We rent out and service rehabilitation equipment for hospitals and for patients at home. We need a bedside continuous passive motion device for the knee, which bends and straightens the leg slowly after surgery.

1. Volume is 300 a year. Cost to us should stay under €1,500 each, with tooling spread over three years.
2. It moves the patient's knee from −10° to 120° and suits either leg. It fits 400 to 460 mm from hip to knee and 410 to 490 mm from knee to ankle. The foot's tilt and turn can each be set by 25° either way.
3. It carries a leg of 19 kg, against a knee that resists with 14 N·m. One full bend takes no more than 60 s. The leg must not sink if power fails.
4. It runs on 230 V, draws no more than 40 W, and takes our standard mains leads (IEC 60320 C13).
5. It lies on a mattress within 1,200 × 400 mm and weighs no more than 18 kg.
6. It is built to IEC 60601-1, with type BF applied parts. The patient holds a stop and the carer has another; both work without software. Gaps that close between moving parts, or between moving and fixed ones, stay over 25 mm or under 8 mm.
7. Drips from above must not reach the electrics. Whatever touches the skin comes off for washing.
8. It runs sessions of several hours, daily. Our workshop must be able to change the motor with hand tools.
9. The maker will be a small medical-equipment builder with machining, sheet metal, tube work, welding, printing and assembly. It buys castings, forgings, mouldings, extrusions, formed plastics, textiles, electronics and finishing from ordinary subcontractors.

The designer's answer:

The leg weighs 19 × 9.81 = 186 N, and the knee adds 14 N·m. The first question is where to push.

**Pushing the foot end, not turning the knee**

A drive at the knee has to lift the leg as well as bend it. The knee rises about 0.24 m per radian of bend and the leg's mass half of that, so it needs 186 × 0.5 × 0.24 + 14 ≈ 36 N·m. That is 60 times what a small gear motor gives, in a gearbox beside the knee, and either leg must fit. I push the calf frame from a carriage in the base instead. The heavy parts then lie on the mattress.

The thigh needs a turning centre near the patient's hip. A plain hinge there would carry the base about 140 mm further, under the patient, and use up nearly all of the 1,200 mm. So two hip tubes pivot at the end of the base and carry the calf frame 112 mm from the knee. Two links of 123.5 mm fold the thigh bars. This loop only approximates a circle about the hip: the bars reach up to 140° when the knee is at 120°. The controller therefore takes both leg lengths and converts the angle. The frame is symmetric, so either leg fits.

**A screw to hold the leg**

With the longest thigh the carriage works over 716 mm. A ball screw would waste less power, but it runs back under load and needs a brake, which costs money. A Tr16x4 screw has a lead angle of atan(4 / (π × 14)) = 5.2°, below the friction angle of greased bronze on steel, so it should hold the leg by itself, though with little in hand. The price is efficiency: I count on 38% for belt and screw.

The motor gives 0.6 N·m at 300 rpm on 1.7 A. Through pulleys of 30 and 40 teeth the carriage runs at 300 × 30/40 × 4/60 = 15 mm/s, and 716 mm takes 48 s. Thrust is 2π × 0.6 × 40/30 × 0.38 / 0.004 = 478 N. The leg asks most near full extension, where the frame lies flat: I estimate 675 N at −10°, falling to about 80 N at 120°. So I allow 2.4 A for the start of the bend. With 0.25 A idle, that gives 478 × 2.15/1.45 = 708 N. The current limit follows the angle, so a flexed knee never meets the full thrust.

The 708 N goes into the bearing at the screw's foot end. A 6000 has a static rating of about 1.96 kN, and for so small a bearing the usual axial limit is a quarter of that, 490 N, which the heaviest leg exceeds for about the first 30° of the bend. That is too much for the part that holds up the leg. So a pair of 7000 angular-contact bearings sits there back to back, in a seat 16 mm deep, and a 6000 only guides the hip end. At 30° of contact the thrust counts as 0.33 × 708 = 234 N at rest, against a rating of 1.6 kN, and as 0.76 × 708 = 538 N in motion. With a dynamic rating of 4 kN that gives (4,000 / 538)³ = 411 million turns, or 30,000 hours at 225 rpm. The belt's pull shortens this, but the full thrust lasts only for the start of a bend. Over the screw's full 870 mm the 11.5 mm root buckles at about 2.3 kN. An in-line motor would add about 100 mm to the base, so it lies beside the screw. The belt pulls 62 N at peak current, plus its tension, so I order the gearbox with two output ball bearings for a side load of 120 N.

Two 12 mm rods guide the carriage. They cannot carry the leg: 250 N at the middle of 840 mm would bend the pair by 7 mm as simple beams. An acetal skid, 0.5 mm above the rail's floor, takes the weight as soon as the rods give. The rods keep the tilting load, 708 × 76 mm from the fork's pivot down to the screw.

The rail is extruded 6063. A folded channel would be cheaper to start, but it has no 6.5 mm ledges to tap and no groove for the switch lead. As a beam on feet 595 mm apart it sees under 3 MPa.

**The pivot that runs over the roofs**

The carriage's blade rises through a slot, and the fork turns on it 113 mm above the mattress. The lugs' underside is at 102 and the housings' roofs are at 88 or higher. That leaves 14 mm at best, which is a finger trap. A shorter stroke loses knee range. A higher pivot lengthens the 76 mm lever. I sink each roof to 76 along the pivot's path, which leaves 26 mm. Sloping ramps at both ends of the blade lift a finger over the slots' edges.

At 300 a year, injection tools for two housings of about 300 mm would weigh on the price. I have them vacuum formed in 2.5 mm ABS with 3° draft, and the 45° flanks of the recess release from the same one-piece tools. Posts and a trough are cemented inside. The heel cup is the exception. It is 157 mm high at the heel and 128 wide at the sole, and forming would thin it just where the heel rests, so it is moulded.

Nitrile lips close the rail's slot. Whatever passes them leaves by drains, and the trough keeps what falls through the foot housing's slot away from the supply and boards.

**The leg frame**

The frame is 304 tube, which stands up to disinfectant. The outer calf and hip tubes are 20 mm, with 16 × 3 mm slides inside. The thrust's component across the fork is about 708 × sin 31° = 365 N. On two 285 mm arms that makes 52 N·m each, or 125 MPa in 18 × 2.5 tube, under the 205 MPa yield. But the load returns with every bend and is highest at the welds to the calf tubes. Their fatigue has to be worked out before release, and may ask for a thicker fork. The outer tubes are sawn or bent, welded in jigs, then reamed to 16.5, because welding pulls the bore in.

Friction clamps could creep over hours of cycling. Each knob or lever therefore has a 4 mm dog point that enters holes at 10 mm pitch. The thigh adjusts from 360 to 510 mm and the calf from 371 to 541.

No member crosses behind the knee, so the slings pull the sides inward. A plain 12 mm axle takes that: 21 N·m / 170 mm³ = 124 MPa, under the 190 MPa yield of 303; its fatigue, too, is still to be calculated. Foot tilt and turn are held by rubber washers under hand wheels, with stops at ±30°.

**Stopping without the processor**

A medical supply gives 24 V. The carer's stop button breaks the motor feed, and the patient's switch, on a 2.5 m cord, drops a relay in it. Each limit switch blocks its own direction through logic. The processor holds the bridge to 35 W; at 90% supply efficiency and with the logic that is 40 W from the mains. A heavy leg therefore leaves full extension more slowly.

The knee sensor's lead is about 1,150 mm long, coiled where it hangs free. Full flexion takes at most 950. The wires to the inlet, the stop button and the panel have service loops, and the main board's plugs differ, apart from the two alike key leads.

**Assembly and service**

Carriage, screw and rods go together in the open, and the rail slides over them. Then come motor, base plates and housings. The leg frame is pinned on, and boot, pads and hand switch go on last. To change the motor, the workshop takes out the fork's pin and swings the leg frame clear, since a failed motor may leave it low over the foot housing. It then lifts that housing, slackens the belt, takes off the motor's pulley, and undoes four screws, two wire clips and two plugs. The controller then trims its current limits to the new motor. It bends the frame once with empty slings and once with a 10 kg weight in them, and the difference in current gives the thrust per ampere.

**Check against the brief**

1. Cost: not costed. Quotes are needed before release, with the tools for rail, lips, housings and heel cup spread over 900 machines. Formed housings, laser-cut plates, sawn tube and a screw without a brake serve it.
2. Range and fit: met by geometry for these leg lengths, with limit switches at −11.5° and 121° or more. With thigh over 470 and calf over 471 together, the controller ends flexion at 100° to keep the heel off the rail. Foot tilt and turn: met, ±30°.
3. Load: to be tested, since 708 N against an estimated 675 N is a thin margin; the screw's bearings carry it by the sums above. Time: 48 s at full speed, to be tested with the heaviest leg. Holding without power: to be tested, since the lead angle is only a little below the friction angle. If the leg creeps, the screw needs a brake that closes without power, at its hip end, since there is no room behind the motor. What its coil draws must come off the bridge's 35 W, which slows the start further.
4. Power: to be tested; the sum gives 40 W with nothing to spare, and rests on 90% supply efficiency. Inlet: C14, met.
5. Size: 1,045 × 340 mm on the mattress, met. Above it the frame reaches further: at 120° with a 400 mm thigh, the knee passes the base's hip end by about 180 mm, over the patient. Mass: 16 kg by estimate, to be weighed.
6. Stops: met by circuit. IEC 60601-1 as a whole, with the type BF parts: to be tested. Finger gaps: not shown between the fork and the roofs, where the 26 mm shrinks to 25.5 as the carriage settles on its skid, so the forming tolerance must fit in that half millimetre or the recess go deeper; missed beside the fork's pivot, where the fork comes down to about 20 mm from the blade's ramp, and at the knee, where a disc comes within 11 mm of tube and link and the hip tube closes on the calf rail. Longer lugs must set the fork's crossbar further from the ramp, and a filler on the ramp must keep fingers out of the wedge that the lugs themselves close on it; both sizes have to be worked out. Guards at the knee would crowd the leg, so the frame must be widened to take them, which bends the axles more; their stress and the 400 mm width must then be checked again.
7. Drips: to be tested; the machine is not sealed. Washing: boot liner, sole pad and slings come off, met.
8. Long sessions: to be tested, once the fatigue of the fork and the knee axles is worked out. The motor is above its rated current for about the first 30° of the heaviest bend, and it is a wearing part. Motor change: met for the exchange itself, with hand tools. Trimming the current limits afterwards takes only a 10 kg weight; how closely the controller does it has to be tested.
9. Maker: met; the metal parts are machined, cut, bent and welded, while the extruded rail and lips, formed housings, moulded heel cup, textiles and boards are bought.

Three more points stay open. The bars lead the thigh in deep flexion, and pads and flesh have to take that up. The slings draw each side in by an estimated 2 to 5 mm. Beyond about 100° at the bars, the pads behind the knee meet and fold. All this must be tried on short and long legs; if it presses or pinches, the links or slings must change.

The model that follows has neither the longer lugs and the filler at the fork's pivot, nor the guards and the wider frame at the knee. They hold up its release, and so do the open sums and tests.

design.py (build123d, millimetres) builds the pieces and their assembly, and ends with product, the parts list, where each made piece names the folder of its shop programs. Its other words: bodies: what moves as one, the first standing still; joins: how the copies of a body hold; joints: a tree, each at 0 in the pose drawn; stops: copies that meet at the end of a range; loops: pins that close a linkage; couples: gears, screws, belts and cables; followers: pushed along until they touch; cables: drawn only; order: each copy with the way it comes from, and how far; show: about six seconds of the product at work; bends: pressed aside as the other moves; carries: the load of its use; yearly: how many are made in a year; spec: the ratings, loads, sizes and flows of such a product; drives: what moves each axis; tools: tool points with their payload; unit: two parts of one bought reducer or screw. Part 1 of 4:

FILE: design.py
"""Knee continuous passive motion machine.

A gear motor turns a self-locking lead screw in an aluminium rail. The carriage pushes a fork that is fast to the calf
frame; two hip tubes carry that frame from the far end of the base, and two links fold the thigh bars at the knee.
"""
import math
from functools import cache

from build123d import *


SIDES = (-1, 1)  # near, far
LOW = (Align.CENTER, Align.CENTER, Align.MIN)
HIGH = (Align.CENTER, Align.CENTER, Align.MAX)
LEAD_IN, SEAT_LEAD = 0.5, 0.3


def sin(a):
    return math.sin(math.radians(a))


def cos(a):
    return math.cos(math.radians(a))


def tan(a):
    return math.tan(math.radians(a))


def polar(length, angle):
    return Vector(length * cos(angle), length * sin(angle))


def heading(v):
    return math.degrees(math.atan2(v.Y, v.X))


# ---------------------------------------------------------------- linkage, as (x, z) in the side view
KNEE = Vector(310, 531)
CALF_ANGLE = 30
KNEE_BEND = 90
HIP = Vector(508, 19)
CALF_LENGTH = 471  # knee to ankle
CLEVIS_AT, CLEVIS_DROP = 110, 23  # pivot of the hip tubes: from the knee, under the calf tube
FORK_AT, FORK_LENGTH, FORK_ANGLE = 283, 285, 46
UPPER_LEG, UPPER_BEND, LOWER_LEG, LOWER_BEND = 42, 48, 54, 46  # the cranked ends of a hip tube
LINK_ON_THIGH, LINK_ON_HIP = 114, 96  # from the knee; from the hip tube's upper bend
FRAME_Y, THIGH_Y, LINK_Y = 122, 94, 108.5
# The thigh bars fold somewhat ahead of the femur. The controller sets and shows the patient's angle, which it takes from theirs and the thigh's length:
#   patient's knee    -10   0   30   60   90  120      carriage at -10 and at 120
#   bars, thigh 510   -17   0   32   68  104  140      -383  333
#   bars, thigh 440   -17   0   30   66  100  132      -313  326
#   bars, thigh 360   -17   0   27   62   94  123      -233  299
# With a thigh of over 470 and a calf of over 471 together, it ends flexion at 100 degrees, which keeps the heel over 25 from the rail.
KNEE_RANGE = (-24, 146)  # of the bars, between the knee's own stops
EXTENSION_LIMIT = -20  # of the bars, where the switch in the far knee cuts the drive: the patient's -11.5 degrees at any leg length
FLEXION_LIMIT = 341  # of the carriage, where the switch in the rail cuts the drive: the patient's 121 degrees with the longest thigh, 128 with the shortest
TRAVEL = (-389, 347)  # carriage, from buffer to buffer
STROKE = (-383, 333)  # the part of it that the longest thigh works in
THIGH_TRAVEL = (-150, 0)  # down to a thigh of 360
CALF_TRAVEL = (-100, 70)  # calf 371 to 541
FOOT_SWING = 30

THIGH_ANGLE = CALF_ANGLE - KNEE_BEND
ANKLE = KNEE - polar(CALF_LENGTH, CALF_ANGLE)
CALF_PIVOT = KNEE - polar(CLEVIS_AT, CALF_ANGLE) + polar(CLEVIS_DROP, CALF_ANGLE - 90)
FORK_PIVOT = KNEE - polar(FORK_AT, CALF_ANGLE) - polar(FORK_LENGTH, CALF_ANGLE + FORK_ANGLE)
CRANKS = polar(UPPER_LEG, -UPPER_BEND) + polar(LOWER_LEG, -LOWER_BEND)
HIP_RUN = math.sqrt((HIP - CALF_PIVOT).length ** 2 - CRANKS.Y ** 2) - CRANKS.X  # bend to bend
HIP_ANGLE = heading(HIP - CALF_PIVOT) - heading(CRANKS + Vector(HIP_RUN, 0))
HIP_BEND = CALF_PIVOT + polar(UPPER_LEG, HIP_ANGLE - UPPER_BEND)
LINK_TOP = KNEE + polar(LINK_ON_THIGH, THIGH_ANGLE)
LINK_FOOT = HIP_BEND + polar(LINK_ON_HIP, HIP_ANGLE)
LINK_LENGTH, LINK_ANGLE = (LINK_TOP - LINK_FOOT).length, heading(LINK_TOP - LINK_FOOT)

# ---------------------------------------------------------------- base
FOOT_D, FOOT_H = 20, 6
PLATE_T = 4  # chassis plates and motor plate
DECK = FOOT_H + PLATE_T
RAIL_X, RAIL_W, RAIL_H, RAIL_WALL, RAIL_R, RAIL_SLOT = (-486, 400), 100, 58, 2.5, 8, 14
LEDGE_Y, LEDGE_H, BOLT_Y = 35, 6.5, 40.5  # tapped ledges in the rail's lower corners
DRAIN_D, RAIL_DRAINS, CHASSIS_DRAINS = 8, (-456, -200, 0, 200, 340), (-456, -496)  # what gets past the lips runs out underneath
RAIL_BOLTS = (-240, 268)
CHANNEL_AT, CHANNEL_D, CHANNEL_MOUTH, SWITCH_LEAD_D = (48, 3.6), 2.8, 2.2, 2.6  # the flexion switch's lead snaps into the rail's far wall
CHASSIS_WINDOWS, CHASSIS_WINDOW_W, CHASSIS_WINDOW_R = ((-444, -252), (280, 372)), 64, 8  # the rail's floor closes them
LIP_T, LIP_GRIP, LIP_SLOPE, LIP_X = 1.2, 4, 20, (-466, RAIL_X[1])  # nitrile, which bears the screw's grease; the lips end over the first drain
WALL, DRAFT = 2.5, 3  # vacuum-formed housings
FOOT_HOUSING_X, FOOT_HOUSING_Y, FOOT_HOUSING_R = (-528, -220), 146, (28, 16)
TOP_Z, TOP_Y, SHOULDER_SLOPE, RIDGE_R, EDGE_R = 88, 100, 28, 25, 9
HIP_HOUSING_X, CREST_Y, CREST_R, CREST_SLOPE, CREST_EDGE_R = (245, 460), (80, 90), 24, 3, 12
WING_NOSE, WING_X, WING_Y, WING_R = (256, 56), 318, 141, (50, 22)
WING_Z, WING_SLOPE, WING_EDGE_R = 74, 11, 12  # the hip tubes stay over 25 from the housing, for a finger (IEC 60601-1, table 20)
RECESS_Z, RECESS_W, RECESS_PAST = 76, 44, 17  # floor of a recess in each roof, which runs that far past the fork's pivot and stays over 25 from its lugs, pin and nut
RECESS_SLOPE, RECESS_R, RECESS_EDGE_R = 45, 5, 6
SLOT_W, SLOT_X = 11, (-496, 376)  # the blade's slot runs on into both housings, as far as the stroke needs
SLOT_WALL_X, SLOT_WALL_Y, SLOT_WALL_H = (-502, -227.5), (12, 16.5), 15  # a trough that shuts the slot off from the electrics
SLOT_FLOOR_END, SLOT_FLOOR_T, SLOT_FLANGE, SLOT_WALL_R, SLOT_GASKET_T = -482, 3, (10, 42), 2, 4
NOTCH_GAP = 0.6
POST_D, POST_Y, POST_PILOT, POST_DEPTH = 14, 62, 3.3, 16
FOOT_POSTS, HIP_POSTS = (-455, -242), (290, 420)
FOOT_FEET, HIP_FEET, FEET_Y = (-500, -250), (345, 440), 124
BRACKET_X, BRACKET_Y, BRACKET_W, BRACKET_H, BRACKET_BOSS, BRACKET_BOLTS = 386, 100, 12, 18, 16, (398, 432)

# ---------------------------------------------------------------- drive
SCREW_Z, SCREW_D, SCREW_LEAD = 37, 16, 4  # ISO 2904 Tr16x4, root 11.5; screw and rods are greased with lithium grease through the slot
BEARING_D, BEARING_OD, BEARING_W = 10, 26, 8  # 6000 at the hip end, and each of the two 7000 that take the thrust at the foot end
SCREW_SHOULDER, PULLEY_BORE = (14, 1.5), 8
ROD_D, ROD_Y, ROD_LEAD = 12, 28, 1.5
BLOCK_T, BLOCK_W, BLOCK_TOP, BLOCK_BORE, BLOCK_R = 18, 94, 55, 22, 2
BLOCK_X = (RAIL_X[0], 390)  # outer faces
BLOCK_BOLT_Y, BLOCK_BOLT_UP, BELT_TAKE_UP = 38, 8, 2
BLOCK_THREAD, ROD_THREAD, NUT_THREAD = 12, 14, 9.5  # depths
CARRIAGE_X, CARRIAGE_L, CARRIAGE_W, CARRIAGE_Z, CARRIAGE_R = -58, 70, 82, (19, 52, 63), 3  # from the fork's pivot
SPINE_W, BLADE_FOOT, BLADE_BOLTS, BLADE_PINS, BLADE_BOLT_Z = 12, 54, (16, 38), (6, 48), 57.5  # the blade is pinned and screwed to the spine's flank
NUT_D, NUT_L, NUT_FLANGE, NUT_FLANGE_T, NUT_PITCH = 24, 36, 34, 8, 23
SKID, SKID_R, SKID_X, SKID_BOLT_Y, SKID_SINK = (30, 50, 6), 6, 50, 16.5, 0.5
BLADE_T, BLADE_R, BLADE_SLOPE, BLADE_WAIST = 6, 11, 30, 72  # steep enough to run the whole stroke within the foot housing's slot
RAMP_SLOPE, RAMP_TIP = 35, 3  # the blade's nose lifts whatever lies on the rail over the foot housing's edge
RAMP_BOLT, RAMP_GAP = 62, 0.3  # a clear ramp under the blade's neck does so at the hip housing
BUFFER_D, BUFFER_BORE, BUFFER_L = 20, 11.6, 16
TRIP_AT = (3.4, 6.3)  # the corner of the carriage's spine as it trips the flexion switch, from the middle of the switch's holes
SWITCH_PLATE_Y, SWITCH_PLATE_T, SWITCH_PLATE_BOLTS, SWITCH_PLATE_THREAD, SWITCH_TAKE_UP = (16.5, 39), 2, (22, 32), 7, 0.8
BELT_PITCH, BELT_W, MOTOR_TEETH, SCREW_TEETH = 3, 9, 30, 40  # HTD 3M
PULLEY_HUB, PULLEY_FACE, PULLEY_FLANGE, PULLEY_X = 7.5, 10.3, 1.2, RAIL_X[0] - 6.5
MOTOR_Y = -97.4  # for a belt of 100 teeth
MOTOR_D, MOTOR_L, GEARBOX_L, MOTOR_BOSS, MOTOR_PCD, MOTOR_RPM, MOTOR_NM = 36, 90, 33, 22, 28, 300, 0.6

# ---------------------------------------------------------------- electrics
STOP_AT, STOP_HOLE = (-490, 68), 22.3  # IEC 60947-5-1 panel hole
SEAT_DEPTH, STOP_SEAT, SEAL_T = 0.5, 31, 1  # routed seats of the panel and the stop button; sealing washers
PANEL_AT, PANEL_L, PANEL_W, PANEL_T, PANEL_LAP, OVERLAY_T = (-346, 68), 186, 52, 1.5, 4, 0.3
LCD_HOLES, LCD_VIEW, LCD_WINDOW, LCD_FRONT, WINDOW_T = (75, 31), (64.5, 15), (70, 22), 7.6, 2
PILLOW_D, PILLOW_TOP, PILLOW_H = 14, 11, 0.8  # embossed in the overlay, over each key
KEY_BOARD, KEY_BOARD_X, KEY_PITCH, KEY_HOLES, KEY_D = (44, 40), 65, (16, 18), (36, 32), 9
STANDOFF_D, STANDOFF_L, BOARD_T, BOARD_HOLE = 4.2, 10, 1.6, 3.2
BOARD_AT, BOARD_SIZE, BOARD_HOLES = (-368, 98), (120, 72), (112, 64)
SUPPLY_AT, SUPPLY_HOLES, SUPPLY_FOOT = (-322, -100), (98, 33), 4
INLET_Y, INLET_Z, INLET_CUT, INLET_BOLT = -98, 36, (47.5, 27.5), 20  # IEC 60320 C14
GLAND_X, GLAND_Z, GLAND_HOLE, GLAND_R = -252, 30, 12.2, 15  # M12 elbow gland in the far wall, so that the knee lead stays outside the fork
COIL_END, COIL_SLOPE = Vector(-150, 182, 16), 26  # where the knee lead's coil drops behind the rail
SLACK_X, SLACK_R, SLACK_RISE = (-168, -142), 35, 20  # from there the lead lies in two open turns
HAND_SOCKET_Y, HAND_SOCKET_Z, HAND_SOCKET_HOLE = 86, 28, 16.4  # IEC 61076-2-101 M12 socket of the patient's switch
HAND_AT, HAND_D, HAND_L, HAND_CORD_D = (110, 104), 24, 95, 4  # the patient's switch lies behind the rail
HANK_R, HANK_PITCH, HANK_BENDS = 42, 6, 6  # of its cord
GASKET_T, GASKET_SQUEEZED = 1.5, 1.25  # under the inlet's flange
EARTH_AT = (-300, -61)
CLIP_X, CLIP_Y, CLIP_D, CLIP_T, CLIP_REACH = -519, 60, 8, 1.2, 12  # hold the 24 V wires clear of the belt
PLUG_PITCH, KEY_SOCKET = {"VH": 3.96, "NV": 5, "XH": 2.5, "PH": 2, "ZH": 1.5}, (0, 0)  # by JST series
SOCKETS = {  # on the main board: place, angle, poles and series. Each lead has a plug of its own kind; only the two key leads, with one pin-out, are alike
    **{name: ((-47, y), 90, poles, series) for name, y, poles, series in (("supply", 18, 2, "VH"), ("stop", 2, 3, "VH"), ("motor", -14, 2, "NV"))},
    **{name: ((x, -29), 0, poles, series) for name, x, poles, series in (
        ("encoder", -32, 4, "ZH"), ("left keys", -17, 2, "XH"), ("display", 0, 4, "XH"), ("right keys", 17, 2, "XH"), ("flexion switch", 33, 2, "PH"))},
    **{name: ((52, y), 90, poles, series) for name, y, poles, series in (("knee", 2, 4, "PH"), ("hand switch", -16, 3, "XH"))}}

# ---------------------------------------------------------------- leg frame
TUBE_D, INNER_D = 20, 16
TUBE_WALL, INNER_WALL = 1.8, 3  # precision tube, drawn to its bore within 0.1
TUBE_BORE, HIP_BORE_L = 16.5, 190  # reamed after welding, past every weld
DOG_D, DOG_L, INDEX_D, INDEX_PITCH = 4, 3, 4.1, 10  # a clamp screw's dog point enters a row of holes in the slide
GROOVE_W, GROOVE_DEPTH, SLIDE_STOP_D = 3.4, 2.2, 3  # a screw of its own runs in this groove, and keeps the slide in
SLIDE_WASHER_T = 0.5  # under that screw's head, so that a clamped or loaded slide bears on its bore and not on the screw's tip
BOSS_D, BOSS_TOP = 14, 17
CALF_TUBE_END, CALF_CLAMP_AT, CALF_INNER_END = 343, 325, 270
HIP_TUBE_END, HIP_CLAMP_AT, HIP_INNER_TOP = 270, 223, 208  # from the upper bend
HIP_SLIDE_R = 2 * INNER_D
BRACE_D, BRACE_WALL, BRACE_R, BRACE_FLAT, BRACE_BOW, BRACE_ANGLE = 15, 2, 32, 140, 25, 10  # joins the slides that far into their lower bends, away from the knee and the links
VENT_D = 3  # lets the air out of a tube as it is welded shut
FORK_D, FORK_R, FORK_SPLAY, FORK_FLAT, FORK_RISE = 18, 40, 25, 40, 22
FORK_WALL = 2.5
LUG_T, LUG_GAP, LUG_R = 4, 8, 11
PIVOT_D, BUSH_OD = 8, 10  # ISO 7379 shoulder screws in flanged bushes
EYE_T, EYE_TONGUE, EYE_COLLAR, EYE_SPIGOT, LOWER_EYE_D = 9.8, 12, 15, 10, 18
CLEVIS_W, CLEVIS_R, CLEVIS_GAP, CLEVIS_TOP, CLEVIS_ROOT = 20, 9, 12, 5, 12
DISC_D, DISC_T, DISC_EDGE, SOCKET_FLOOR, PIN_AT, PIN_D = 50, 24, 1, 8, 16.5, 4
AXLE_D, AXLE_FLOOR, AXLE_THREAD, AXLE_HEAD, AXLE_HEAD_T, AXLE_FLOAT = 12, 6, 12, 18, 3, 0.2  # a screw draws the axle to the floor of its H7 seat
AXLE_FLAT, AXLE_SET_SCREW = (1, 10), 5  # depth and length of the flat for the set screw
SPIGOT_D, SPIGOT_H, SPIGOT_FLATS, MARKER_THREAD = 10, 2.8, 8, 14  # the far axle carries the cam, its keyed washer and the sensor's magnet
HUB_D, HUB_H = 24, 2.9
DOWEL_D, DOWEL_HOLE, DOWEL_L, DOWEL_AT, DOWEL_SEAT, RACE_W, RACE_DEPTH = 6, 5.98, 24, 19, 17, 6.4, 3.6  # the knee's stop: a dowel in a curved race
CAP_T, CAP_ROOM, CAP_BOLT_R, CAP_THREAD, CAP_SINK = 6, (21, 4.5), 19, 8, 6.8
DISH_D, DISH_DEPTH = 28, 0.5  # in the faces of the knee caps and hand wheels
SENSOR_H, SENSOR_ROOM, SENSOR_PILOT, LEAD_D, LEAD_NOTCH, COIL_D = 23, 46, 20.1, 5, 4.5, 18
SENSOR_POCKETS = (SENSOR_FLOOR, _), (SENSOR_LEDGE, _) = (3.2, 21), (15, 32)  # height and width: for the switch, for the board
KNEE_BOARD, KNEE_BOARD_HOLE, KNEE_BOARD_BOLTS, KNEE_BOARD_THREAD = (28, 31.4), 2.2, [(0, -13), (0, 13)], 6
KNEE_SOCKET_X, SWITCH_PAD_X, SWITCH_PAD_PITCH = -7, 11.8, 3.6
SWITCH_AT, SWITCH_ANGLE = (3.5, 15), -10  # the axle, from the middle of the extension switch's holes; the switch's bearing from the calf tube
CAM_T, CAM_BASE, CAM_REACH, CAM_NOSE, CAM_BORE, CAM_LEAD = 1.5, 7, 9.5, 1, 10.1, 20  # the cam trips its switch that many degrees before it points at it
TIE_AT, TIE_REACH = 124, 16.8  # the knee lead passes outside the pad
THIGH_BAR_END, END_CAP_D, END_CAP_L, END_CAP_DEPTH = 176, 22, 22, 16
LINK_T, LINK_W, LINK_R = 4, 15, 9
SLEEVE_D, SLEEVE_L = 10, 21
LINK_PIN_HEAD, LINK_PIN_HEAD_T, LINK_PIN_JOURNAL, LINK_PIN_THREAD = 14, 3, 5.7, 11
STUD_BASE, STUD_JOURNAL, STUD_GROOVE, STUD_END = (16, 4), 7.3, (7.6, 0.9), 9.5  # the links' lower pivots; DIN 471 8 x 0.8
RUNNING = 0.04  # taken off a journal

# ---------------------------------------------------------------- boot and pads
FRICTION_D, FRICTION_T = 48, 1.5  # the hand wheels squeeze these washers
WHEEL_D, WHEEL_T, WHEEL_BOSS = 45, 12, 14
CLAMP_PLATE_D, CLAMP_PLATE_T, THRUST_T = 44, 5, 1.5  # keyed, so that the foot can't work a hand wheel loose
STIRRUP_T, STIRRUP_R, STIRRUP_DEPTH, STIRRUP_WEB, STIRRUP_SPLAY = 4, 6, 103, 164, 30
HUB_RECESS, HUB_BORE, BOOT_PIVOT, SOLE_STUD_HOLE = (28, 3), 6.1, 6.2, 5.98
SOLE_T, SOLE_R, SOLE_HEEL, SOLE_BEND_AT, SOLE_RAKE, SOLE_TOE, SOLE_W = 4, 6, 26, 52, 14, 182, (88, 120)
CUP_W, CUP_R, CUP_WALL, CUP_HEEL, CUP_TOE, CUP_EDGE_R, CUP_DRAFT = 128, 47, 3, 52, 254, 10, 1  # 114 inside the liner
CUP_RIM = [(-12, 157), (42, 84), (50, 48), (140, 50), (152, 11)]  # (toward the toe, above the sole)
CUP_BOLT_X, CUP_NUT = 22, 7  # the nuts of the cup's screws meet the stirrup's edge, and so end the foot's rotation
CUP_BOLTS = [(s * CUP_BOLT_X, round(((DISC_D + CUP_NUT) / 2 + CUP_BOLT_X * sin(FOOT_SWING)) / cos(FOOT_SWING), 1)) for s in SIDES]
CUP_BOSS, CUP_SINK = (18, 11), 9  # across its foot and its top
WEDGE_SPAN, WEDGE_W = (76, 224), 100
PAD_T, PAD_FLAT, PAD_LAP, PAD_TUCK = 4, 20, 65, 80  # the fabric's back is loop; a lap lets its sling out by 15 a side, to 50 deep or more
TAPE_T, SLING_HOOK, BOOT_TAPE, SOLE_TAPES = 1, (50, 66), (25, 50), (0, 170)  # hook and loop
STRAP_W, STRAP_T, STRAP_R, STRAP_LAP, INSTEP_AT = 25, 1.5, 2, 36, 85
LINER_U, LINER_TOP, LINER_TAB = (-80, 22, 60), 152, 48
LOWER_PAD, UPPER_PAD, THIGH_PAD = (130, 264), (25.5, CLEVIS_AT - CLEVIS_R), (28, LINK_ON_THIGH - SLEEVE_D / 2)  # from the knee; the upper pad rests on the clevises, the thigh pad on the links' sleeves
CALF_SAG, THIGH_SAG = (28, 90), (16, 50)  # slope, radius; in deep flexion the slings meet behind the knee and fold, but are drawn stiff
TAB_AT, TAB_W, TAB_T, TAB_LAP, TAB_TAIL = 84, 20, 1.5, 24, 10

LINK_FACE = LINK_T / 2 + 1  # a sleeve's or stud's face from the link's middle
SOLE_Z = STIRRUP_T + FRICTION_T
CUP_Z = SOLE_Z + SOLE_T
CHEEK_Y = FRAME_Y - DISC_T / 2 - FRICTION_T
ROD_L = BLOCK_X[1] - BLOCK_X[0]
BLOCK_FOOT = DECK + LEDGE_H
RECESS_X = [round(FORK_PIVOT.X) + end + s * RECESS_PAST for end, s in zip(TRAVEL, SIDES)]
SLOT_WALL_Z = TOP_Z - WALL - SLOT_WALL_H
CUP_FLOOR = CUP_WALL + 2 * TAPE_T
DOWEL_ANGLE, RACE_ANGLE = sum(KNEE_RANGE) / 2, KNEE_RANGE[1] - KNEE_RANGE[0]


# ================================================================ shared features
def folded(t, steps):
    """Section of a sheet whose underside starts at the origin along +X. A step is a flat length or (angle, inner radius)."""
    at, way, under, over = Vector(0, t / 2), 0, [], []
    for step in steps:
        if isinstance(step, tuple):
            turn, r = step[0], step[1] + t / 2
            left = math.copysign(90, turn)
            centre = at + polar(r, way + left)
            marks = [(centre - polar(r, way + left + turn * f), way + turn * f) for f in (0, 0.5, 1)]
        else:
            marks = [(at, way), (at + polar(step, way), way)]
        at, way = marks[-1]
        for edges, hand in ((under, -90), (over, 90)):
            points = [p + polar(t / 2, a + hand) for p, a in marks]
            edges.append(Edge.make_three_point_arc(*points) if len(points) == 3 else Edge.make_line(*points))
    return Face(Wire([*under, *over, Edge.make_line((0, 0), (0, t)), Edge.make_line(at + polar(t / 2, way - 90), at + polar(t / 2, way + 90))]))


def folded_both_ways(t, steps):
    with BuildSketch() as section:
        add(folded(t, steps))
        mirror(about=Plane.YZ)
    return section.sketch


def rounded_outline(corners):
    """A closed outline from (x, y) or (x, y, radius) corners."""
    with BuildSketch() as outline:
        add(Face(Wire.make_polygon([c[:2] for c in corners])))
        for x, y, r in (c for c in corners if len(c) == 3):
            fillet(outline.vertices().sort_by_distance((x, y, 0))[0], r)
    return outline.sketch


def both_sides(half):
    return half + [(c[0], -c[1], *c[2:]) for c in reversed(half)]


def turned(profile):
    """Revolves (radius, z) corners about Z."""
    with BuildPart() as part:
        with BuildSketch(Plane.XZ):
            add(rounded_outline(profile))
        revolve(axis=Axis.Z)
    return part.part


def bent_tube(points, radius, d, wall):
    with BuildPart() as tube:
        with BuildLine() as path:
            FilletPolyline(*points, radius=radius)
        with BuildSketch(Plane(points[0], z_dir=points[1] - points[0])):
            Circle(d / 2)
            Circle(d / 2 - wall, mode=Mode.SUBTRACT)
        sweep(path=path.wire())
    return tube.part


def straight_tube(x0, x1, d, wall):
    with BuildPart() as tube:
        with BuildSketch(Plane.YZ.offset(x0)):
            Circle(d / 2)
            Circle(d / 2 - wall, mode=Mode.SUBTRACT)
        extrude(amount=x1 - x0)
    return tube.part


def bore(at, way, d, depth):
    return Solid.make_cylinder(d / 2, depth, Plane(at, z_dir=way))


def bush_seat(at, way, d, length, c=SEAT_LEAD):
    """A reamed hole with a lead-in at each end."""
    r = d / 2
    return Plane(at, z_dir=way) * turned([(0, 0), (r + c, 0), (r, c), (r, length - c), (r + c, length), (0, length)])


def tapped(at, way, d, depth):
    """A blind thread, with the tap drill's hole three pitches deeper."""
    r, deep = (d - PITCH[d]) / 2, depth + 3 * PITCH[d]
    return Plane(at, z_dir=way) * turned([(0, 0), (d / 2, 0), (d / 2, depth), (r, depth), (r, deep), (0, deep + 0.6 * r)])


def grid(size):
    return [(i * size[0] / 2, j * size[1] / 2) for i in SIDES for j in SIDES]


PITCH = {1.6: 0.35, 2: 0.4, 2.5: 0.45, 3: 0.5, 4: 0.7, 5: 0.8, 6: 1, 8: 1.25}
CLEAR = {3: 3.4, 4: 4.5, 5: 5.5, 6: 6.6}


# ================================================================ base
def rail_section():
    w, slot, inside = RAIL_W / 2, RAIL_SLOT / 2, RAIL_W / 2 - RAIL_WALL
    half = [(w, 0, 2), (w, RAIL_H, RAIL_R), (slot, RAIL_H), (slot, RAIL_H - RAIL_WALL), (inside, RAIL_H - RAIL_WALL, RAIL_R - RAIL_WALL),
            (inside, LEDGE_H), (LEDGE_Y, LEDGE_H, 1), (LEDGE_Y - 4, RAIL_WALL, 3)]
    with BuildSketch() as section:
        add(rounded_outline(half[:3][::-1] + [(-c[0], *c[1:]) for c in half] + half[3:][::-1]))
        with Locations(CHANNEL_AT):
            Circle(CHANNEL_D / 2, mode=Mode.SUBTRACT)
            Rectangle(CHANNEL_D, CHANNEL_MOUTH, align=(Align.MIN, Align.CENTER), mode=Mode.SUBTRACT)
    return section.sketch


def block_bolts():
    return [BLOCK_X[0] + BLOCK_T / 2, BLOCK_X[1] - BLOCK_T / 2]


def make_rail():
    with BuildPart() as rail:
        with BuildSketch(Plane.YZ.offset(RAIL_X[0])):
            add(rail_section())
        extrude(amount=RAIL_X[1] - RAIL_X[0])
        for places, d in ((RAIL_BOLTS, 5), (block_bolts(), CLEAR[6])):
            add([bore((x, s * BOLT_Y, 0), (0, 0, 1), d, LEDGE_H + 1) for x in places for s in SIDES], mode=Mode.SUBTRACT)
        add([bore((x, 0, 0), (0, 0, 1), DRAIN_D, RAIL_WALL) for x in RAIL_DRAINS], mode=Mode.SUBTRACT)
    return rail.part


def lip_section():
    """Slips over the slot's edge, which lies at the origin. The two lips meet in a ridge that sheds liquid, and the blade parts them as it passes."""
    reach, z = RAIL_SLOT / 2, RAIL_WALL / 2
    ridge = z + (reach - LIP_T) * tan(LIP_SLOPE)
    return rounded_outline([(LIP_GRIP, z), (LIP_GRIP, z + LIP_T), (-LIP_T, z + LIP_T), (-reach, ridge + LIP_T), (-reach, ridge), (-LIP_T, z),
                            (-LIP_T, -z - LIP_T, 1), (LIP_GRIP, -z - LIP_T), (LIP_GRIP, -z), (0, -z), (0, z)])


def make_slot_lip():
    with BuildPart() as lip:
        with BuildSketch(Plane.YZ):
            add(lip_section())
        extrude(amount=(LIP_X[1] - LIP_X[0]) / 2, both=True)
    return lip.part


def foot_plan(inset):
    x0, x1 = FOOT_HOUSING_X
    return rounded_outline(both_sides([(x0 + inset, inset - FOOT_HOUSING_Y, FOOT_HOUSING_R[0] - inset), (x1 - inset, inset - FOOT_HOUSING_Y, FOOT_HOUSING_R[1] - inset)]))


def crest_plan(inset):
    plan = rounded_outline(both_sides([(x, -y, CREST_R) for x, y in zip(HIP_HOUSING_X, CREST_Y)]))
    return offset(plan, -inset, mode=Mode.PRIVATE) if inset else plan


def wing_plan(inset):
    plan = rounded_outline(both_sides([(WING_NOSE[0], -WING_NOSE[1], 20), (WING_X, -WING_Y, WING_R[0]), (HIP_HOUSING_X[1], -WING_Y, WING_R[1])]))
    return offset(plan, -inset, mode=Mode.PRIVATE) if inset else plan


def drafted(plan, below):
    """Rises from the housings' rim with their draft; the forming tool runs on below the rim."""
    return Solid.extrude_taper(Pos(0, 0, FOOT_H - below) * plan.face(), (0, 0, 110 + below), DRAFT)


def recessed(form, inset):
    """Sinks a housing's roof along the path of the fork's pivot, to leave room for a finger."""
    grow = inset * tan(RECESS_SLOPE / 2)
    with BuildPart() as recess:
        with BuildSketch(Plane.XY.offset(RECESS_Z - inset)):
            with Locations((sum(RECESS_X) / 2, 0)):
                RectangleRounded(RECESS_X[1] - RECESS_X[0] + 2 * grow, RECESS_W + 2 * grow, RECESS_R + grow)
        extrude(amount=FORK_PIVOT.Y - RECESS_Z, taper=RECESS_SLOPE - 90)
        fillet(recess.edges().group_by(Axis.Z)[0], RECESS_EDGE_R + inset)
    with BuildPart() as part:
        add(form)
        add(recess.part, mode=Mode.SUBTRACT)
        fillet(part.edges(Select.NEW), RECESS_EDGE_R - inset)
    return part.part


@cache
def foot_form(inset=0, below=0):
    ridge, fall = TOP_Y - inset * tan(SHOULDER_SLOPE / 2), 60
    with BuildPart() as form:
        add(drafted(foot_plan(inset - below * tan(DRAFT)), below))
        with BuildSketch(Plane.YZ):
            half = [(ridge + fall, -40), (ridge + fall, TOP_Z - inset - fall * tan(SHOULDER_SLOPE)), (ridge, TOP_Z - inset, RIDGE_R - inset)]
            add(rounded_outline(half + [(-c[0], *c[1:]) for c in reversed(half)]))
        extrude(amount=-600, mode=Mode.INTERSECT)
        roof = [f for f in form.faces() if f.normal_at().Z > 0.5]
        fillet([e for f in roof for e in f.edges() if sum(e in g.edges() for g in roof) == 1], EDGE_R - inset)
    return recessed(form.part, inset)


def crest_z(x):
    return TOP_Z + (x - HIP_HOUSING_X[0]) * tan(CREST_SLOPE)


@cache
def hip_form(inset=0, below=0):
    bodies = []
    for plan, z, slope, r in ((crest_plan, TOP_Z, CREST_SLOPE, CREST_EDGE_R), (wing_plan, WING_Z, -WING_SLOPE, WING_EDGE_R)):
        with BuildPart() as form:
            add(drafted(plan(inset - below * tan(DRAFT)), below))
            split(bisect_by=Plane((HIP_HOUSING_X[0], 0, z), z_dir=(-sin(slope), 0, cos(slope))).offset(-inset), keep=Keep.BOTTOM)
            fillet(form.faces().sort_by(Axis.Z)[-1].edges(), r - inset)
        bodies.append(form.part)
    return recessed(bodies[0], inset) + bodies[1]


def rail_notch():
    """The rail and its lips pass under the end wall; drawn across the rail, Y up from the floor."""
    w, top = RAIL_W / 2 + NOTCH_GAP, DECK + RAIL_H + LIP_T + NOTCH_GAP
    return rounded_outline([(-w, 0), (w, 0), (w, top, RAIL_R + NOTCH_GAP), (-w, top, RAIL_R + NOTCH_GAP)])


def inlet_cutout():
    with BuildSketch() as cut:
        with Locations((INLET_Y, INLET_Z)):
            RectangleRounded(*INLET_CUT, 2)
    return cut.sketch


def inlet_bolts():
    return [(end_wall(INLET_Y, INLET_Z) * Pos(0, s * INLET_BOLT, 0.5)).position for s in SIDES]


def inlet_flange():
    with BuildSketch() as flange:
        RectangleRounded(INLET_CUT[0] + 4, INLET_CUT[1] + 3.5, 2)
        SlotCenterToCenter(2 * INLET_BOLT, 10, rotation=90)
    return flange.sketch


def make_inlet_gasket():
    with BuildPart() as gasket:
        with BuildSketch():
            add(inlet_flange())
            RectangleRounded(INLET_CUT[0] - 0.3, INLET_CUT[1] - 0.5, 2, mode=Mode.SUBTRACT)
            with Locations(*[(0, s * INLET_BOLT) for s in SIDES]):
                Circle(CLEAR[3] / 2, mode=Mode.SUBTRACT)
        extrude(amount=GASKET_T)
    return gasket.part


def panel_window():
    with BuildSketch() as window:
        with Locations(PANEL_AT):
            RectangleRounded(PANEL_L - 2 * PANEL_LAP, PANEL_W - 2 * PANEL_LAP, 5)
    return window.sketch


def panel_recess():
    with BuildSketch() as recess:
        with Locations(PANEL_AT):
            RectangleRounded(PANEL_L + 0.6, PANEL_W + 0.6, 6.3)
    return recess.sketch


def make_foot_housing():
    with BuildPart() as housing:
        add(foot_form())
        add(foot_form(WALL, 2), mode=Mode.SUBTRACT)
        with BuildSketch(Plane.XY.offset(DECK + RAIL_H)):
            with Locations((SLOT_X[0] + 150, 0)):
                SlotOverall(300, SLOT_W)
            with Locations(STOP_AT):
                Circle(STOP_HOLE / 2)
            add(panel_window())
        extrude(amount=30, mode=Mode.SUBTRACT)
        with BuildSketch(Plane.XY.offset(TOP_Z - SEAT_DEPTH)):
            add(panel_recess())
            with Locations(STOP_AT):
                Circle(STOP_SEAT / 2)
        extrude(amount=WALL, mode=Mode.SUBTRACT)
        with BuildSketch(Plane.YZ.offset(FOOT_HOUSING_X[1])):
            add([rail_notch(), inlet_cutout()])
            with Locations((HAND_SOCKET_Y, HAND_SOCKET_Z)):
                Circle(HAND_SOCKET_HOLE / 2)
        extrude(amount=-9, mode=Mode.SUBTRACT)
        add([bore(at, -way(DRAFT), CLEAR[3], 2 * WALL) for at in inlet_bolts()], mode=Mode.SUBTRACT)
        add(bore(GLAND.position + FAR_WALL, -FAR_WALL, GLAND_HOLE, 2 * WALL), mode=Mode.SUBTRACT)
    return housing.part


def slot_wall_plan():
    """A U round the slot, with flanges that span the rail's roof at the housing's end wall."""
    (x0, x1), (inner, outer), (thick, reach) = SLOT_WALL_X, SLOT_WALL_Y, SLOT_FLANGE
    half = [(x0, -outer, 5), (x1 - thick, -outer, 5), (x1 - thick, -reach), (x1, -reach), (x1, -inner), (SLOT_FLOOR_END, -inner, 5)]
    return rounded_outline(both_sides(half))


def slot_floor_plan():
    with BuildSketch() as plan:
        with Locations((SLOT_X[0] + 15, 0)):
            SlotOverall(32, SLOT_W + 2)
    return plan.sketch


def slot_wall_step(inset=WALL):
    """The two corners, in the side view, at which the wall's top follows the roof down into the recess."""
    x, z, drop = RECESS_X[0] - inset * tan(RECESS_SLOPE / 2), RECESS_Z - inset - SLOT_WALL_Z, TOP_Z - RECESS_Z
    return [(x - drop / tan(RECESS_SLOPE), z + drop, RECESS_EDGE_R - inset), (x, z, RECESS_EDGE_R + inset)]


def make_slot_wall():
    """Cemented all round under the roof. Its floor lies under the end of the slot, and drains into the rail."""
    (x0, x1), (high, low) = SLOT_WALL_X, slot_wall_step()
    with BuildPart() as wall:
        extrude(slot_wall_plan(), SLOT_WALL_H, dir=(0, 0, 1))
        with BuildSketch(Plane.XZ):
            add(rounded_outline([(x0, 0), (x1, 0), (x1, low[1], SLOT_WALL_R), low, high, (x0, SLOT_WALL_H)]))
        extrude(amount=RAIL_W / 2, both=True, mode=Mode.INTERSECT)
        with BuildSketch(Plane.XY.offset(SLOT_FLOOR_T)):
            add(slot_floor_plan())
        extrude(amount=SLOT_WALL_H, mode=Mode.SUBTRACT)
    return wall.part


def make_slot_gasket():
    with BuildPart() as gasket:
        extrude(slot_wall_plan(), SLOT_GASKET_T, dir=(0, 0, 1))
    return gasket.part


def bracket_notch(side):
    y0, y1, top = side * (BRACKET_Y - NOTCH_GAP), side * (BRACKET_Y + BRACKET_W + NOTCH_GAP), DECK + BRACKET_H + 2
    return rounded_outline([(min(y0, y1), 0), (max(y0, y1), 0), (max(y0, y1), top, 3), (min(y0, y1), top, 3)])


def make_hip_housing():
    with BuildPart() as housing:
        add(hip_form())
        add(hip_form(WALL, 2), mode=Mode.SUBTRACT)
        with BuildSketch(Plane.XY.offset(DECK + RAIL_H)):
            with Locations((SLOT_X[1] - 150, 0)):
                SlotOverall(300, SLOT_W)
        extrude(amount=40, mode=Mode.SUBTRACT)
        with BuildSketch(Plane.YZ.offset(HIP_HOUSING_X[0])):
            add(rail_notch())
        extrude(amount=9, mode=Mode.SUBTRACT)
        with BuildSketch(Plane.YZ.offset(HIP_HOUSING_X[1])):
            add([bracket_notch(s) for s in SIDES])
        extrude(amount=-7, mode=Mode.SUBTRACT)
    return housing.part


def post_height(x):
    return (TOP_Z if x < 0 else crest_z(x)) - WALL - DECK


def post(x):
    # Cemented under a housing's roof, and screwed from below
    slope = CREST_SLOPE if x > 0 else 0
    with BuildPart() as part:
        Cylinder(POST_D / 2, post_height(x) + 2, align=LOW)
        split(bisect_by=Plane((0, 0, post_height(x)), z_dir=(-sin(slope), 0, cos(slope))), keep=Keep.BOTTOM)
        add(turned([(0, 0), (POST_PILOT / 2, 0), (POST_PILOT / 2, POST_DEPTH), (0, POST_DEPTH + 1)]), mode=Mode.SUBTRACT)
    return part.part


def make_foot_post():
    return post(FOOT_POSTS[0])


def make_short_hip_post():
    return post(HIP_POSTS[0])


def make_long_hip_post():
    return post(HIP_POSTS[1])


def pairs(xs, y):
    return [(x, s * y) for x in xs for s in SIDES]


def around(centre, size):
    return [(centre[0] + x, centre[1] + y) for x, y in grid(size)]


FOOT_CHASSIS_HOLES = [(CLEAR[6], pairs(block_bolts()[:1], BOLT_Y)), (CLEAR[5], pairs(RAIL_BOLTS[:1], BOLT_Y)), (CLEAR[4], pairs(FOOT_POSTS, POST_Y)),
                      (DRAIN_D + 2, [(x, 0) for x in CHASSIS_DRAINS])]
FOOT_CHASSIS_DRILLED = [(STANDOFF_D, around(BOARD_AT, BOARD_HOLES)), (4, [EARTH_AT])]
CLIP_BOLTS = pairs([CLIP_X + CLIP_REACH], CLIP_Y)
FOOT_CHASSIS_TAPPED = [(3, around(SUPPLY_AT, SUPPLY_HOLES)), (4, pairs(FOOT_FEET, FEET_Y) + CLIP_BOLTS)]
HIP_CHASSIS_HOLES = [(CLEAR[5], pairs(RAIL_BOLTS[1:], BOLT_Y)), (CLEAR[4], pairs(HIP_POSTS, POST_Y)),
                     (CLEAR[6], pairs(block_bolts()[1:], BOLT_Y) + pairs(BRACKET_BOLTS, BRACKET_Y + BRACKET_W / 2))]


def chassis(plans, window, holes):
    with BuildPart() as plate:
        with BuildSketch():
            add(plans)
            with Locations((sum(window) / 2, 0)):
                RectangleRounded(window[1] - window[0], CHASSIS_WINDOW_W, CHASSIS_WINDOW_R, mode=Mode.SUBTRACT)
            for d, places in holes:
                with Locations(*places):
                    Circle(d / 2, mode=Mode.SUBTRACT)
        extrude(amount=PLATE_T)
    return plate.part


def make_foot_chassis():
    return chassis([foot_plan(WALL + 1)], CHASSIS_WINDOWS[0], FOOT_CHASSIS_HOLES + FOOT_CHASSIS_DRILLED + FOOT_CHASSIS_TAPPED)


def make_hip_chassis():
    return chassis([crest_plan(WALL + 1), wing_plan(WALL + 1)], CHASSIS_WINDOWS[1], HIP_CHASSIS_HOLES + [(4, pairs(HIP_FEET, FEET_Y))])


BRACKET_BOSS_H = FRAME_Y - EYE_T / 2 - 1.1 - BRACKET_Y - BRACKET_W


def bracket_outline():
    r, back = BRACKET_H / 2, BRACKET_X - HIP.X
    with BuildSketch() as outline:
        add(rounded_outline(both_sides([(back, -r, 2), (0, -r)])))
        Circle(r)
    return outline.sketch


def make_hip_bracket():
    with BuildPart() as bracket:
        extrude(bracket_outline(), BRACKET_W)
        Cylinder(BRACKET_BOSS / 2, BRACKET_W + BRACKET_BOSS_H, align=LOW)
        add(bore((0, 0, 0), (0, 0, 1), 6, 20), mode=Mode.SUBTRACT)
        add([bore((x - HIP.X, -10, BRACKET_W / 2), (0, 1, 0), 6, 20) for x in BRACKET_BOLTS], mode=Mode.SUBTRACT)
    return bracket.part


# ================================================================ drive
def block_outline():
    w = BLOCK_W / 2
    return rounded_outline([(x, y, BLOCK_R) for x, y in ((-w, BLOCK_FOOT - SCREW_Z), (w, BLOCK_FOOT - SCREW_Z), (w, BLOCK_TOP - SCREW_Z), (-w, BLOCK_TOP - SCREW_Z))])

def make_bearing_block():
    """Serves both ends of the screw. The outer face is z = 0; the H7 seat takes the foot end's pair of 7000 bearings, or the 6000 that floats at the hip end."""
    with BuildPart() as block:
        extrude(block_outline(), -BLOCK_T)
        CounterBoreHole(BLOCK_BORE / 2, BEARING_OD / 2, 2 * BEARING_W)
        with Locations(*[(s * ROD_Y, 0) for s in SIDES]):
            Hole(ROD_D / 2)
        chamfer([e for k in (0, -1) for e in block.faces().sort_by(Axis.Z)[k].edges().filter_by(GeomType.CIRCLE) if e.is_closed], LEAD_IN)
        with Locations(*[(s * BLOCK_BOLT_Y, BLOCK_BOLT_UP) for s in SIDES]):
            Hole(2.5)
        add([tapped((s * BOLT_Y, BLOCK_FOOT - SCREW_Z, -BLOCK_T / 2), (0, 1, 0), 6, BLOCK_THREAD) for s in SIDES], mode=Mode.SUBTRACT)
        add([tapped((y, BLOCK_TOP - SCREW_Z, -BLOCK_T / 2), (0, -1, 0), 3, SWITCH_PLATE_THREAD) for y in SWITCH_PLATE_BOLTS], mode=Mode.SUBTRACT)
    return block.part


FLEXION_SWITCH = (round(FORK_PIVOT.X) + CARRIAGE_X + CARRIAGE_L + FLEXION_LIMIT - TRIP_AT[0], BLADE_T / 2 + SPINE_W + TRIP_AT[1])


def flexion_switch_bolts():
    return [(FLEXION_SWITCH[0] + s * SWITCH_PITCH / 2, FLEXION_SWITCH[1]) for s in SIDES]


def make_switch_plate():
    """Reaches from the floating bearing's block over the carriage's wing. Its slots set the switch against the spine's flank, which slides past the lever."""
    (y0, y1), x0, x1 = SWITCH_PLATE_Y, FLEXION_SWITCH[0] - SWITCH_PITCH, BLOCK_X[1]
    with BuildPart() as plate:
        with BuildSketch():
            add(rounded_outline([(x0, y0, 2), (x1, y0, 2), (x1, y1, 2), (x0, y1, 2)]))
            with Locations(*flexion_switch_bolts()):
                Circle(0.8, mode=Mode.SUBTRACT)
            with Locations(*[(block_bolts()[1], y) for y in SWITCH_PLATE_BOLTS]):
                SlotCenterToCenter(2 * SWITCH_TAKE_UP, CLEAR[3], rotation=90, mode=Mode.SUBTRACT)
        extrude(amount=SWITCH_PLATE_T)
    return plate.part


def motor_bolts():
    return [(-MOTOR_Y + p.X, p.Y) for p in (polar(MOTOR_PCD / 2, a) for a in (45, 135, 225, 315))]


def make_motor_plate():
    """Carries the motor, and holds the fixed bearing and the guide rods. It slides in its slots to tighten the belt."""
    low, high, right = DECK + 1 - SCREW_Z, BLOCK_TOP - 1 - SCREW_Z, -MOTOR_Y + 20
    with BuildPart() as plate:
        with BuildSketch():
            add(rounded_outline([(-RAIL_W / 2, low, 3), (right, low, 6), (right, high, 6), (-RAIL_W / 2, high, 3)]))
            for d, places in ((MOTOR_BOSS + 0.2, [(-MOTOR_Y, 0)]), (CLEAR[3], motor_bolts())):
                with Locations(*places):
                    Circle(d / 2, mode=Mode.SUBTRACT)
            for d, places in ((BLOCK_BORE, [(0, 0)]), (CLEAR[6], [(s * ROD_Y, 0) for s in SIDES]), (CLEAR[5], [(s * BLOCK_BOLT_Y, BLOCK_BOLT_UP) for s in SIDES])):
                with Locations(*places):
                    SlotCenterToCenter(2 * BELT_TAKE_UP, d, mode=Mode.SUBTRACT)
        extrude(amount=PLATE_T)
    return plate.part


ROD_R = (ROD_D - 0.02) / 2  # 12 h6 shaft
ROD_PROFILE = [(ROD_R - LEAD_IN + 0.05, 0), (ROD_R, ROD_LEAD), (ROD_R, ROD_L - ROD_LEAD), (ROD_R - LEAD_IN + 0.05, ROD_L)]


def make_guide_rod():
    with BuildPart() as rod:
        add(turned([(0, 0), *ROD_PROFILE, (0, ROD_L)]))
        add(tapped((0, 0, 0), (0, 0, 1), 6, ROD_THREAD), mode=Mode.SUBTRACT)
    return rod.part


def make_buffer():
    with BuildPart() as buffer:
        Cylinder(BUFFER_D / 2, BUFFER_L, align=LOW)
        Hole(BUFFER_BORE / 2)
    return buffer.part


def make_carriage():
    """X runs along the screw from the foot end; Z is up from the screw's axis."""
    low, wing, top = (z - SCREW_Z for z in CARRIAGE_Z)
    with BuildPart() as carriage:
        with BuildSketch(Plane.XY.offset(low)):
            with Locations((CARRIAGE_L / 2, 0)):
                RectangleRounded(CARRIAGE_L, CARRIAGE_W, CARRIAGE_R)
        extrude(amount=wing - low)
        with Locations((CARRIAGE_L / 2, (BLADE_T + SPINE_W) / 2, wing)):
            Box(CARRIAGE_L, SPINE_W, top - wing, align=LOW)
        for y, d in ((-ROD_Y, ROD_D + 2), (0, NUT_D), (ROD_Y, ROD_D + 2)):
            add(bush_seat((0, y, 0), (1, 0, 0), d, CARRIAGE_L, LEAD_IN), mode=Mode.SUBTRACT)
        add([tapped((0, y, z), (1, 0, 0), 4, NUT_THREAD) for y, z in grid((NUT_PITCH, NUT_PITCH))], mode=Mode.SUBTRACT)
        add([tapped((SKID_X, s * SKID_BOLT_Y, low), (0, 0, 1), 4, NUT_THREAD) for s in SIDES], mode=Mode.SUBTRACT)
        for places, d in ((BLADE_BOLTS, 5), (BLADE_PINS, PIN_D), ([RAMP_BOLT], 4)):
            add([bore((x, BLADE_T / 2, BLADE_BOLT_Z - SCREW_Z), (0, 1, 0), d, SPINE_W) for x in places], mode=Mode.SUBTRACT)
    return carriage.part


SKID_SINK_D = 2.24 * 4 + 2 * SKID_SINK


def make_skid():
    """Runs on the rail's floor as soon as the rods have given 0.5, and so takes the leg's weight off them."""
    with BuildPart() as skid:
        with BuildSketch():
            RectangleRounded(*SKID[:2], SKID_R)
        extrude(amount=SKID[2])
        with Locations(*[(0, s * SKID_BOLT_Y, SKID[2]) for s in SIDES]):
            CounterSinkHole(CLEAR[4] / 2, SKID_SINK_D / 2, counter_sink_angle=90)
    return skid.part


def blade_holes():
    return [(d, [(CARRIAGE_X + x, BLADE_BOLT_Z - FORK_PIVOT.Y) for x in places]) for d, places in ((CLEAR[5], BLADE_BOLTS), (PIN_D, BLADE_PINS))]


BLADE_SEAT, BLADE_TOP, BLADE_NECK = (z - FORK_PIVOT.Y for z in (*CARRIAGE_Z[1:], BLADE_WAIST))


def blade_outline():
    x0, x1 = CARRIAGE_X, CARRIAGE_X + BLADE_FOOT
    tip, throat = (BLADE_TOP - BLADE_R / cos(RAMP_SLOPE)) / tan(RAMP_SLOPE), (BLADE_NECK + BLADE_R / cos(BLADE_SLOPE)) / tan(BLADE_SLOPE)
    with BuildSketch() as outline:
        add(rounded_outline([(tip, BLADE_TOP - RAMP_TIP, 1), (x0, BLADE_TOP - RAMP_TIP, 3), (x0, BLADE_SEAT, 1), (x1, BLADE_SEAT), (x1, BLADE_TOP, 1), (throat, BLADE_NECK, 4),
                             tuple(polar(BLADE_R, BLADE_SLOPE - 90))[:2], tuple(polar(BLADE_R, RAMP_SLOPE + 90))[:2], (tip, BLADE_TOP, 1)]))
        Circle(BLADE_R)
    return outline.sketch


def make_blade():
    """Rises from the carriage through the slot to the fork's pivot, the origin. Its nose slopes where it parts the lips."""
    with BuildPart() as blade:
        with BuildSketch():
            add(blade_outline())
            for d, places in blade_holes():
                with Locations(*places):
                    Circle(d / 2, mode=Mode.SUBTRACT)
        extrude(amount=BLADE_T)
        add(bush_seat((0, 0, 0), (0, 0, 1), BUSH_OD, BLADE_T), mode=Mode.SUBTRACT)
    return blade.part


def make_finger_ramp():
    """Fills the hook under the blade's neck, so that nothing is sheared as the blade enters the hip housing's slot."""
    x1, tip = CARRIAGE_X + CARRIAGE_L, (-BLADE_R - BLADE_TOP) / tan(RAMP_SLOPE)
    blade = offset(blade_outline(), RAMP_GAP, mode=Mode.PRIVATE)
    with BuildPart() as ramp:
        with BuildSketch():
            add(rounded_outline([(CARRIAGE_X + BLADE_FOOT, BLADE_SEAT), (x1, BLADE_SEAT, 1), (x1, BLADE_TOP - RAMP_TIP, 3), (tip, BLADE_TOP - RAMP_TIP, 1), (tip, BLADE_TOP, 1),
                                 (0, -BLADE_R), (0, 0), (CARRIAGE_X, BLADE_NECK)]))
            add(blade, mode=Mode.SUBTRACT)
            with Locations((CARRIAGE_X + RAMP_BOLT, BLADE_BOLT_Z - FORK_PIVOT.Y)):
                Circle(CLEAR[4] / 2, mode=Mode.SUBTRACT)
        extrude(amount=BLADE_T)
    return ramp.part


# ================================================================ panel and boards
def key_places():
    return [p for s in SIDES for p in around((s * KEY_BOARD_X, 0), KEY_PITCH)]


def key_board_holes():
    return [p for s in SIDES for p in around((s * KEY_BOARD_X, 0), KEY_HOLES)]


def panel_face():
    with BuildSketch() as face:
        RectangleRounded(PANEL_L, PANEL_W, 6)
        RectangleRounded(LCD_WINDOW[0] + 0.4, LCD_WINDOW[1] + 0.4, 1.2, mode=Mode.SUBTRACT)
        with Locations(*key_places()):
            Circle(KEY_D / 2 + 0.3, mode=Mode.SUBTRACT)
    return face.sketch


def make_panel_plate():
    with BuildPart() as plate:
        extrude(panel_face(), PANEL_T)
        with Locations(*grid(LCD_HOLES), *key_board_holes()):
            Hole(STANDOFF_D / 2)
    return plate.part


def overlay_outline():
    with BuildSketch() as outline:
        RectangleRounded(PANEL_L, PANEL_W, 6)
    return outline.sketch


def overlay_opening():
    with BuildSketch() as opening:
        RectangleRounded(*LCD_VIEW, 2)
    return opening.sketch


def pillows(z):
    return [Solid.make_cone(PILLOW_D / 2, PILLOW_TOP / 2, PILLOW_H, Plane((x, y, z))) for x, y in key_places()]


def make_overlay():
    """A closed membrane over the keys; the display's window is bonded under the rim of its one opening."""
    with BuildPart() as overlay:
        extrude(overlay_outline(), OVERLAY_T)
        add(pillows(OVERLAY_T))
        add(pillows(0), mode=Mode.SUBTRACT)
        extrude(overlay_opening(), OVERLAY_T, mode=Mode.SUBTRACT)
    return overlay.part


def make_display_window():
    with BuildPart() as window:
        with BuildSketch():
            RectangleRounded(*LCD_WINDOW, 1)
        extrude(amount=WINDOW_T)
    return window.part


def bare_board(size, holes, d=BOARD_HOLE):
    with BuildPart() as board:
        Box(*size, BOARD_T, align=LOW)
        with Locations(*holes):
            Hole(d / 2)
    return board.part


def make_main_board():
    return bare_board(BOARD_SIZE, grid(BOARD_HOLES))


def make_key_board():
    return bare_board(KEY_BOARD, grid(KEY_HOLES))


def make_knee_board():
    return bare_board(KNEE_BOARD, KNEE_BOARD_BOLTS, KNEE_BOARD_HOLE)


# ================================================================ leg frame
def make_calf_tube():
    """X runs from the knee toward the ankle, Z outward."""
    with BuildPart() as tube:
        add(straight_tube(SOCKET_FLOOR, CALF_TUBE_END, TUBE_D, (TUBE_D - TUBE_BORE) / 2))
        with Locations((PIN_AT, 0)):
            Hole(PIN_D / 2)
        add([bore((CALF_CLAMP_AT, 0, 0), (0, 0, s), d, TUBE_D) for s, d in zip(SIDES, (SLIDE_STOP_D, CLEAR[6]))], mode=Mode.SUBTRACT)
    return tube.part


def groove(x0, x1, side):
    """Keyway for a stop screw that travels from x0 to x1; its ends are the slide's stops."""
    with BuildPart() as cut:
        with BuildSketch(Plane((0, 0, 0), (1, 0, 0), side).offset(INNER_D / 2 - GROOVE_DEPTH)):
            with Locations(((x0 + x1) / 2, 0)):
                SlotOverall(x1 - x0 + SLIDE_STOP_D, GROOVE_W)
        extrude(amount=3)
    return cut.part


def index_holes(x0, x1):
    return range(x0, x1 + 1, INDEX_PITCH)


CALF_GROOVE = [CALF_LENGTH - CALF_CLAMP_AT + t for t in CALF_TRAVEL]


def make_calf_slide():
    """X runs from the ankle toward the knee, Z outward."""
    with BuildPart() as tube:
        add(straight_tube(SOCKET_FLOOR, CALF_INNER_END, INNER_D, INNER_WALL))
        with Locations((PIN_AT, 0)):
            Hole(PIN_D / 2)
        add(groove(*CALF_GROOVE, (0, 0, -1)), mode=Mode.SUBTRACT)
        add([bore((x, 0, 0), (0, 0, 1), INDEX_D, INNER_D) for x in index_holes(*CALF_GROOVE)], mode=Mode.SUBTRACT)
    return tube.part


BOSS_FOOT = 7.5


def make_clamp_boss():
    with BuildPart() as boss:
        add(turned([(3, BOSS_FOOT), (BOSS_D / 2, BOSS_FOOT), (BOSS_D / 2, BOSS_TOP - LEAD_IN), (BOSS_D / 2 - LEAD_IN, BOSS_TOP), (3, BOSS_TOP)]))
        Cylinder(TUBE_D / 2, 2 * BOSS_D, rotation=(0, 90, 0), mode=Mode.SUBTRACT)
    return boss.part


def fork_path():
    """X runs up the legs from the fork's pivot, Y across."""
    inner = FORK_FLAT / 2 + FORK_R * tan(FORK_SPLAY / 2)
    half = [Vector(FORK_LENGTH, FRAME_Y), Vector(FORK_RISE + (FRAME_Y - inner) * tan(FORK_SPLAY), FRAME_Y), Vector(FORK_RISE, inner)]
    return half + [Vector(p.X, -p.Y) for p in reversed(half)]


FORK_COPE = Vector(cos(FORK_ANGLE), 0, -sin(FORK_ANGLE))  # the calf tubes' direction


def make_fork():
    with BuildPart() as fork:
        add(bent_tube(fork_path(), FORK_R, FORK_D, FORK_WALL))
        add([bore(Vector(FORK_LENGTH, s * FRAME_Y, 0) - FORK_COPE * 40, FORK_COPE, TUBE_D, 80) for s in SIDES], mode=Mode.SUBTRACT)
        add(bore((FORK_RISE, 0, 0), (-1, 0, 0), VENT_D, FORK_D), mode=Mode.SUBTRACT)
    return fork.part


def make_fork_lug():
    with BuildPart() as lug:
        with BuildSketch():
            add(rounded_outline(both_sides([(0, -LUG_R), (FORK_RISE - 4, -LUG_R, 1)])))
            Circle(LUG_R)
            Circle(PIVOT_D / 2 + 0.05, mode=Mode.SUBTRACT)
            with Locations((FORK_RISE, 0)):
                Circle(FORK_D / 2, mode=Mode.SUBTRACT)
        extrude(amount=LUG_T)
    return lug.part


def clevis_outline():
    with BuildSketch() as outline:
        add(rounded_outline([(-CLEVIS_R, 0), (CLEVIS_R, 0), (CLEVIS_R, CLEVIS_DROP - CLEVIS_TOP), (-CLEVIS_R, CLEVIS_DROP - CLEVIS_TOP)]))
        Circle(CLEVIS_R)
    return outline.sketch


def make_clevis():
    """Welded under a calf tube; the origin is the hip tube's pivot."""
    with BuildPart() as clevis:
        extrude(clevis_outline(), CLEVIS_W / 2, both=True)
        Hole(PIVOT_D / 2 + 0.05)
        add(bore((-CLEVIS_W, CLEVIS_DROP, 0), (1, 0, 0), TUBE_D, 2 * CLEVIS_W), mode=Mode.SUBTRACT)
        with Locations((0, CLEVIS_DROP - CLEVIS_ROOT - CLEVIS_W)):
            Box(2 * CLEVIS_W, 2 * CLEVIS_W, CLEVIS_GAP, mode=Mode.SUBTRACT)
    return clevis.part


def eye(d, spigot):
    """A ball-ended plug for a tube that runs along +Z; it pivots about X."""
    end = EYE_COLLAR + EYE_SPIGOT
    with BuildPart() as plug:
        Sphere(d / 2)
        add(turned([(0, 0), (d / 2, 0), (d / 2, EYE_COLLAR), (spigot / 2, EYE_COLLAR), (spigot / 2, end - LEAD_IN), (spigot / 2 - LEAD_IN, end), (0, end)]))
        with Locations(*[(s * (EYE_T / 2 + 5), 0, EYE_TONGUE) for s in SIDES]):
            Box(10, 2 * d, 2 * d, align=HIGH, mode=Mode.SUBTRACT)
        add(bush_seat((-EYE_T / 2, 0, 0), (1, 0, 0), BUSH_OD, EYE_T), mode=Mode.SUBTRACT)
    return plug.part


UPPER_SPIGOT, LOWER_SPIGOT = TUBE_D - 2 * TUBE_WALL - 0.3, INNER_D - 2 * INNER_WALL - 0.3


def make_upper_eye():
    return eye(TUBE_D, UPPER_SPIGOT)


def make_lower_eye():
    return eye(LOWER_EYE_D, LOWER_SPIGOT)
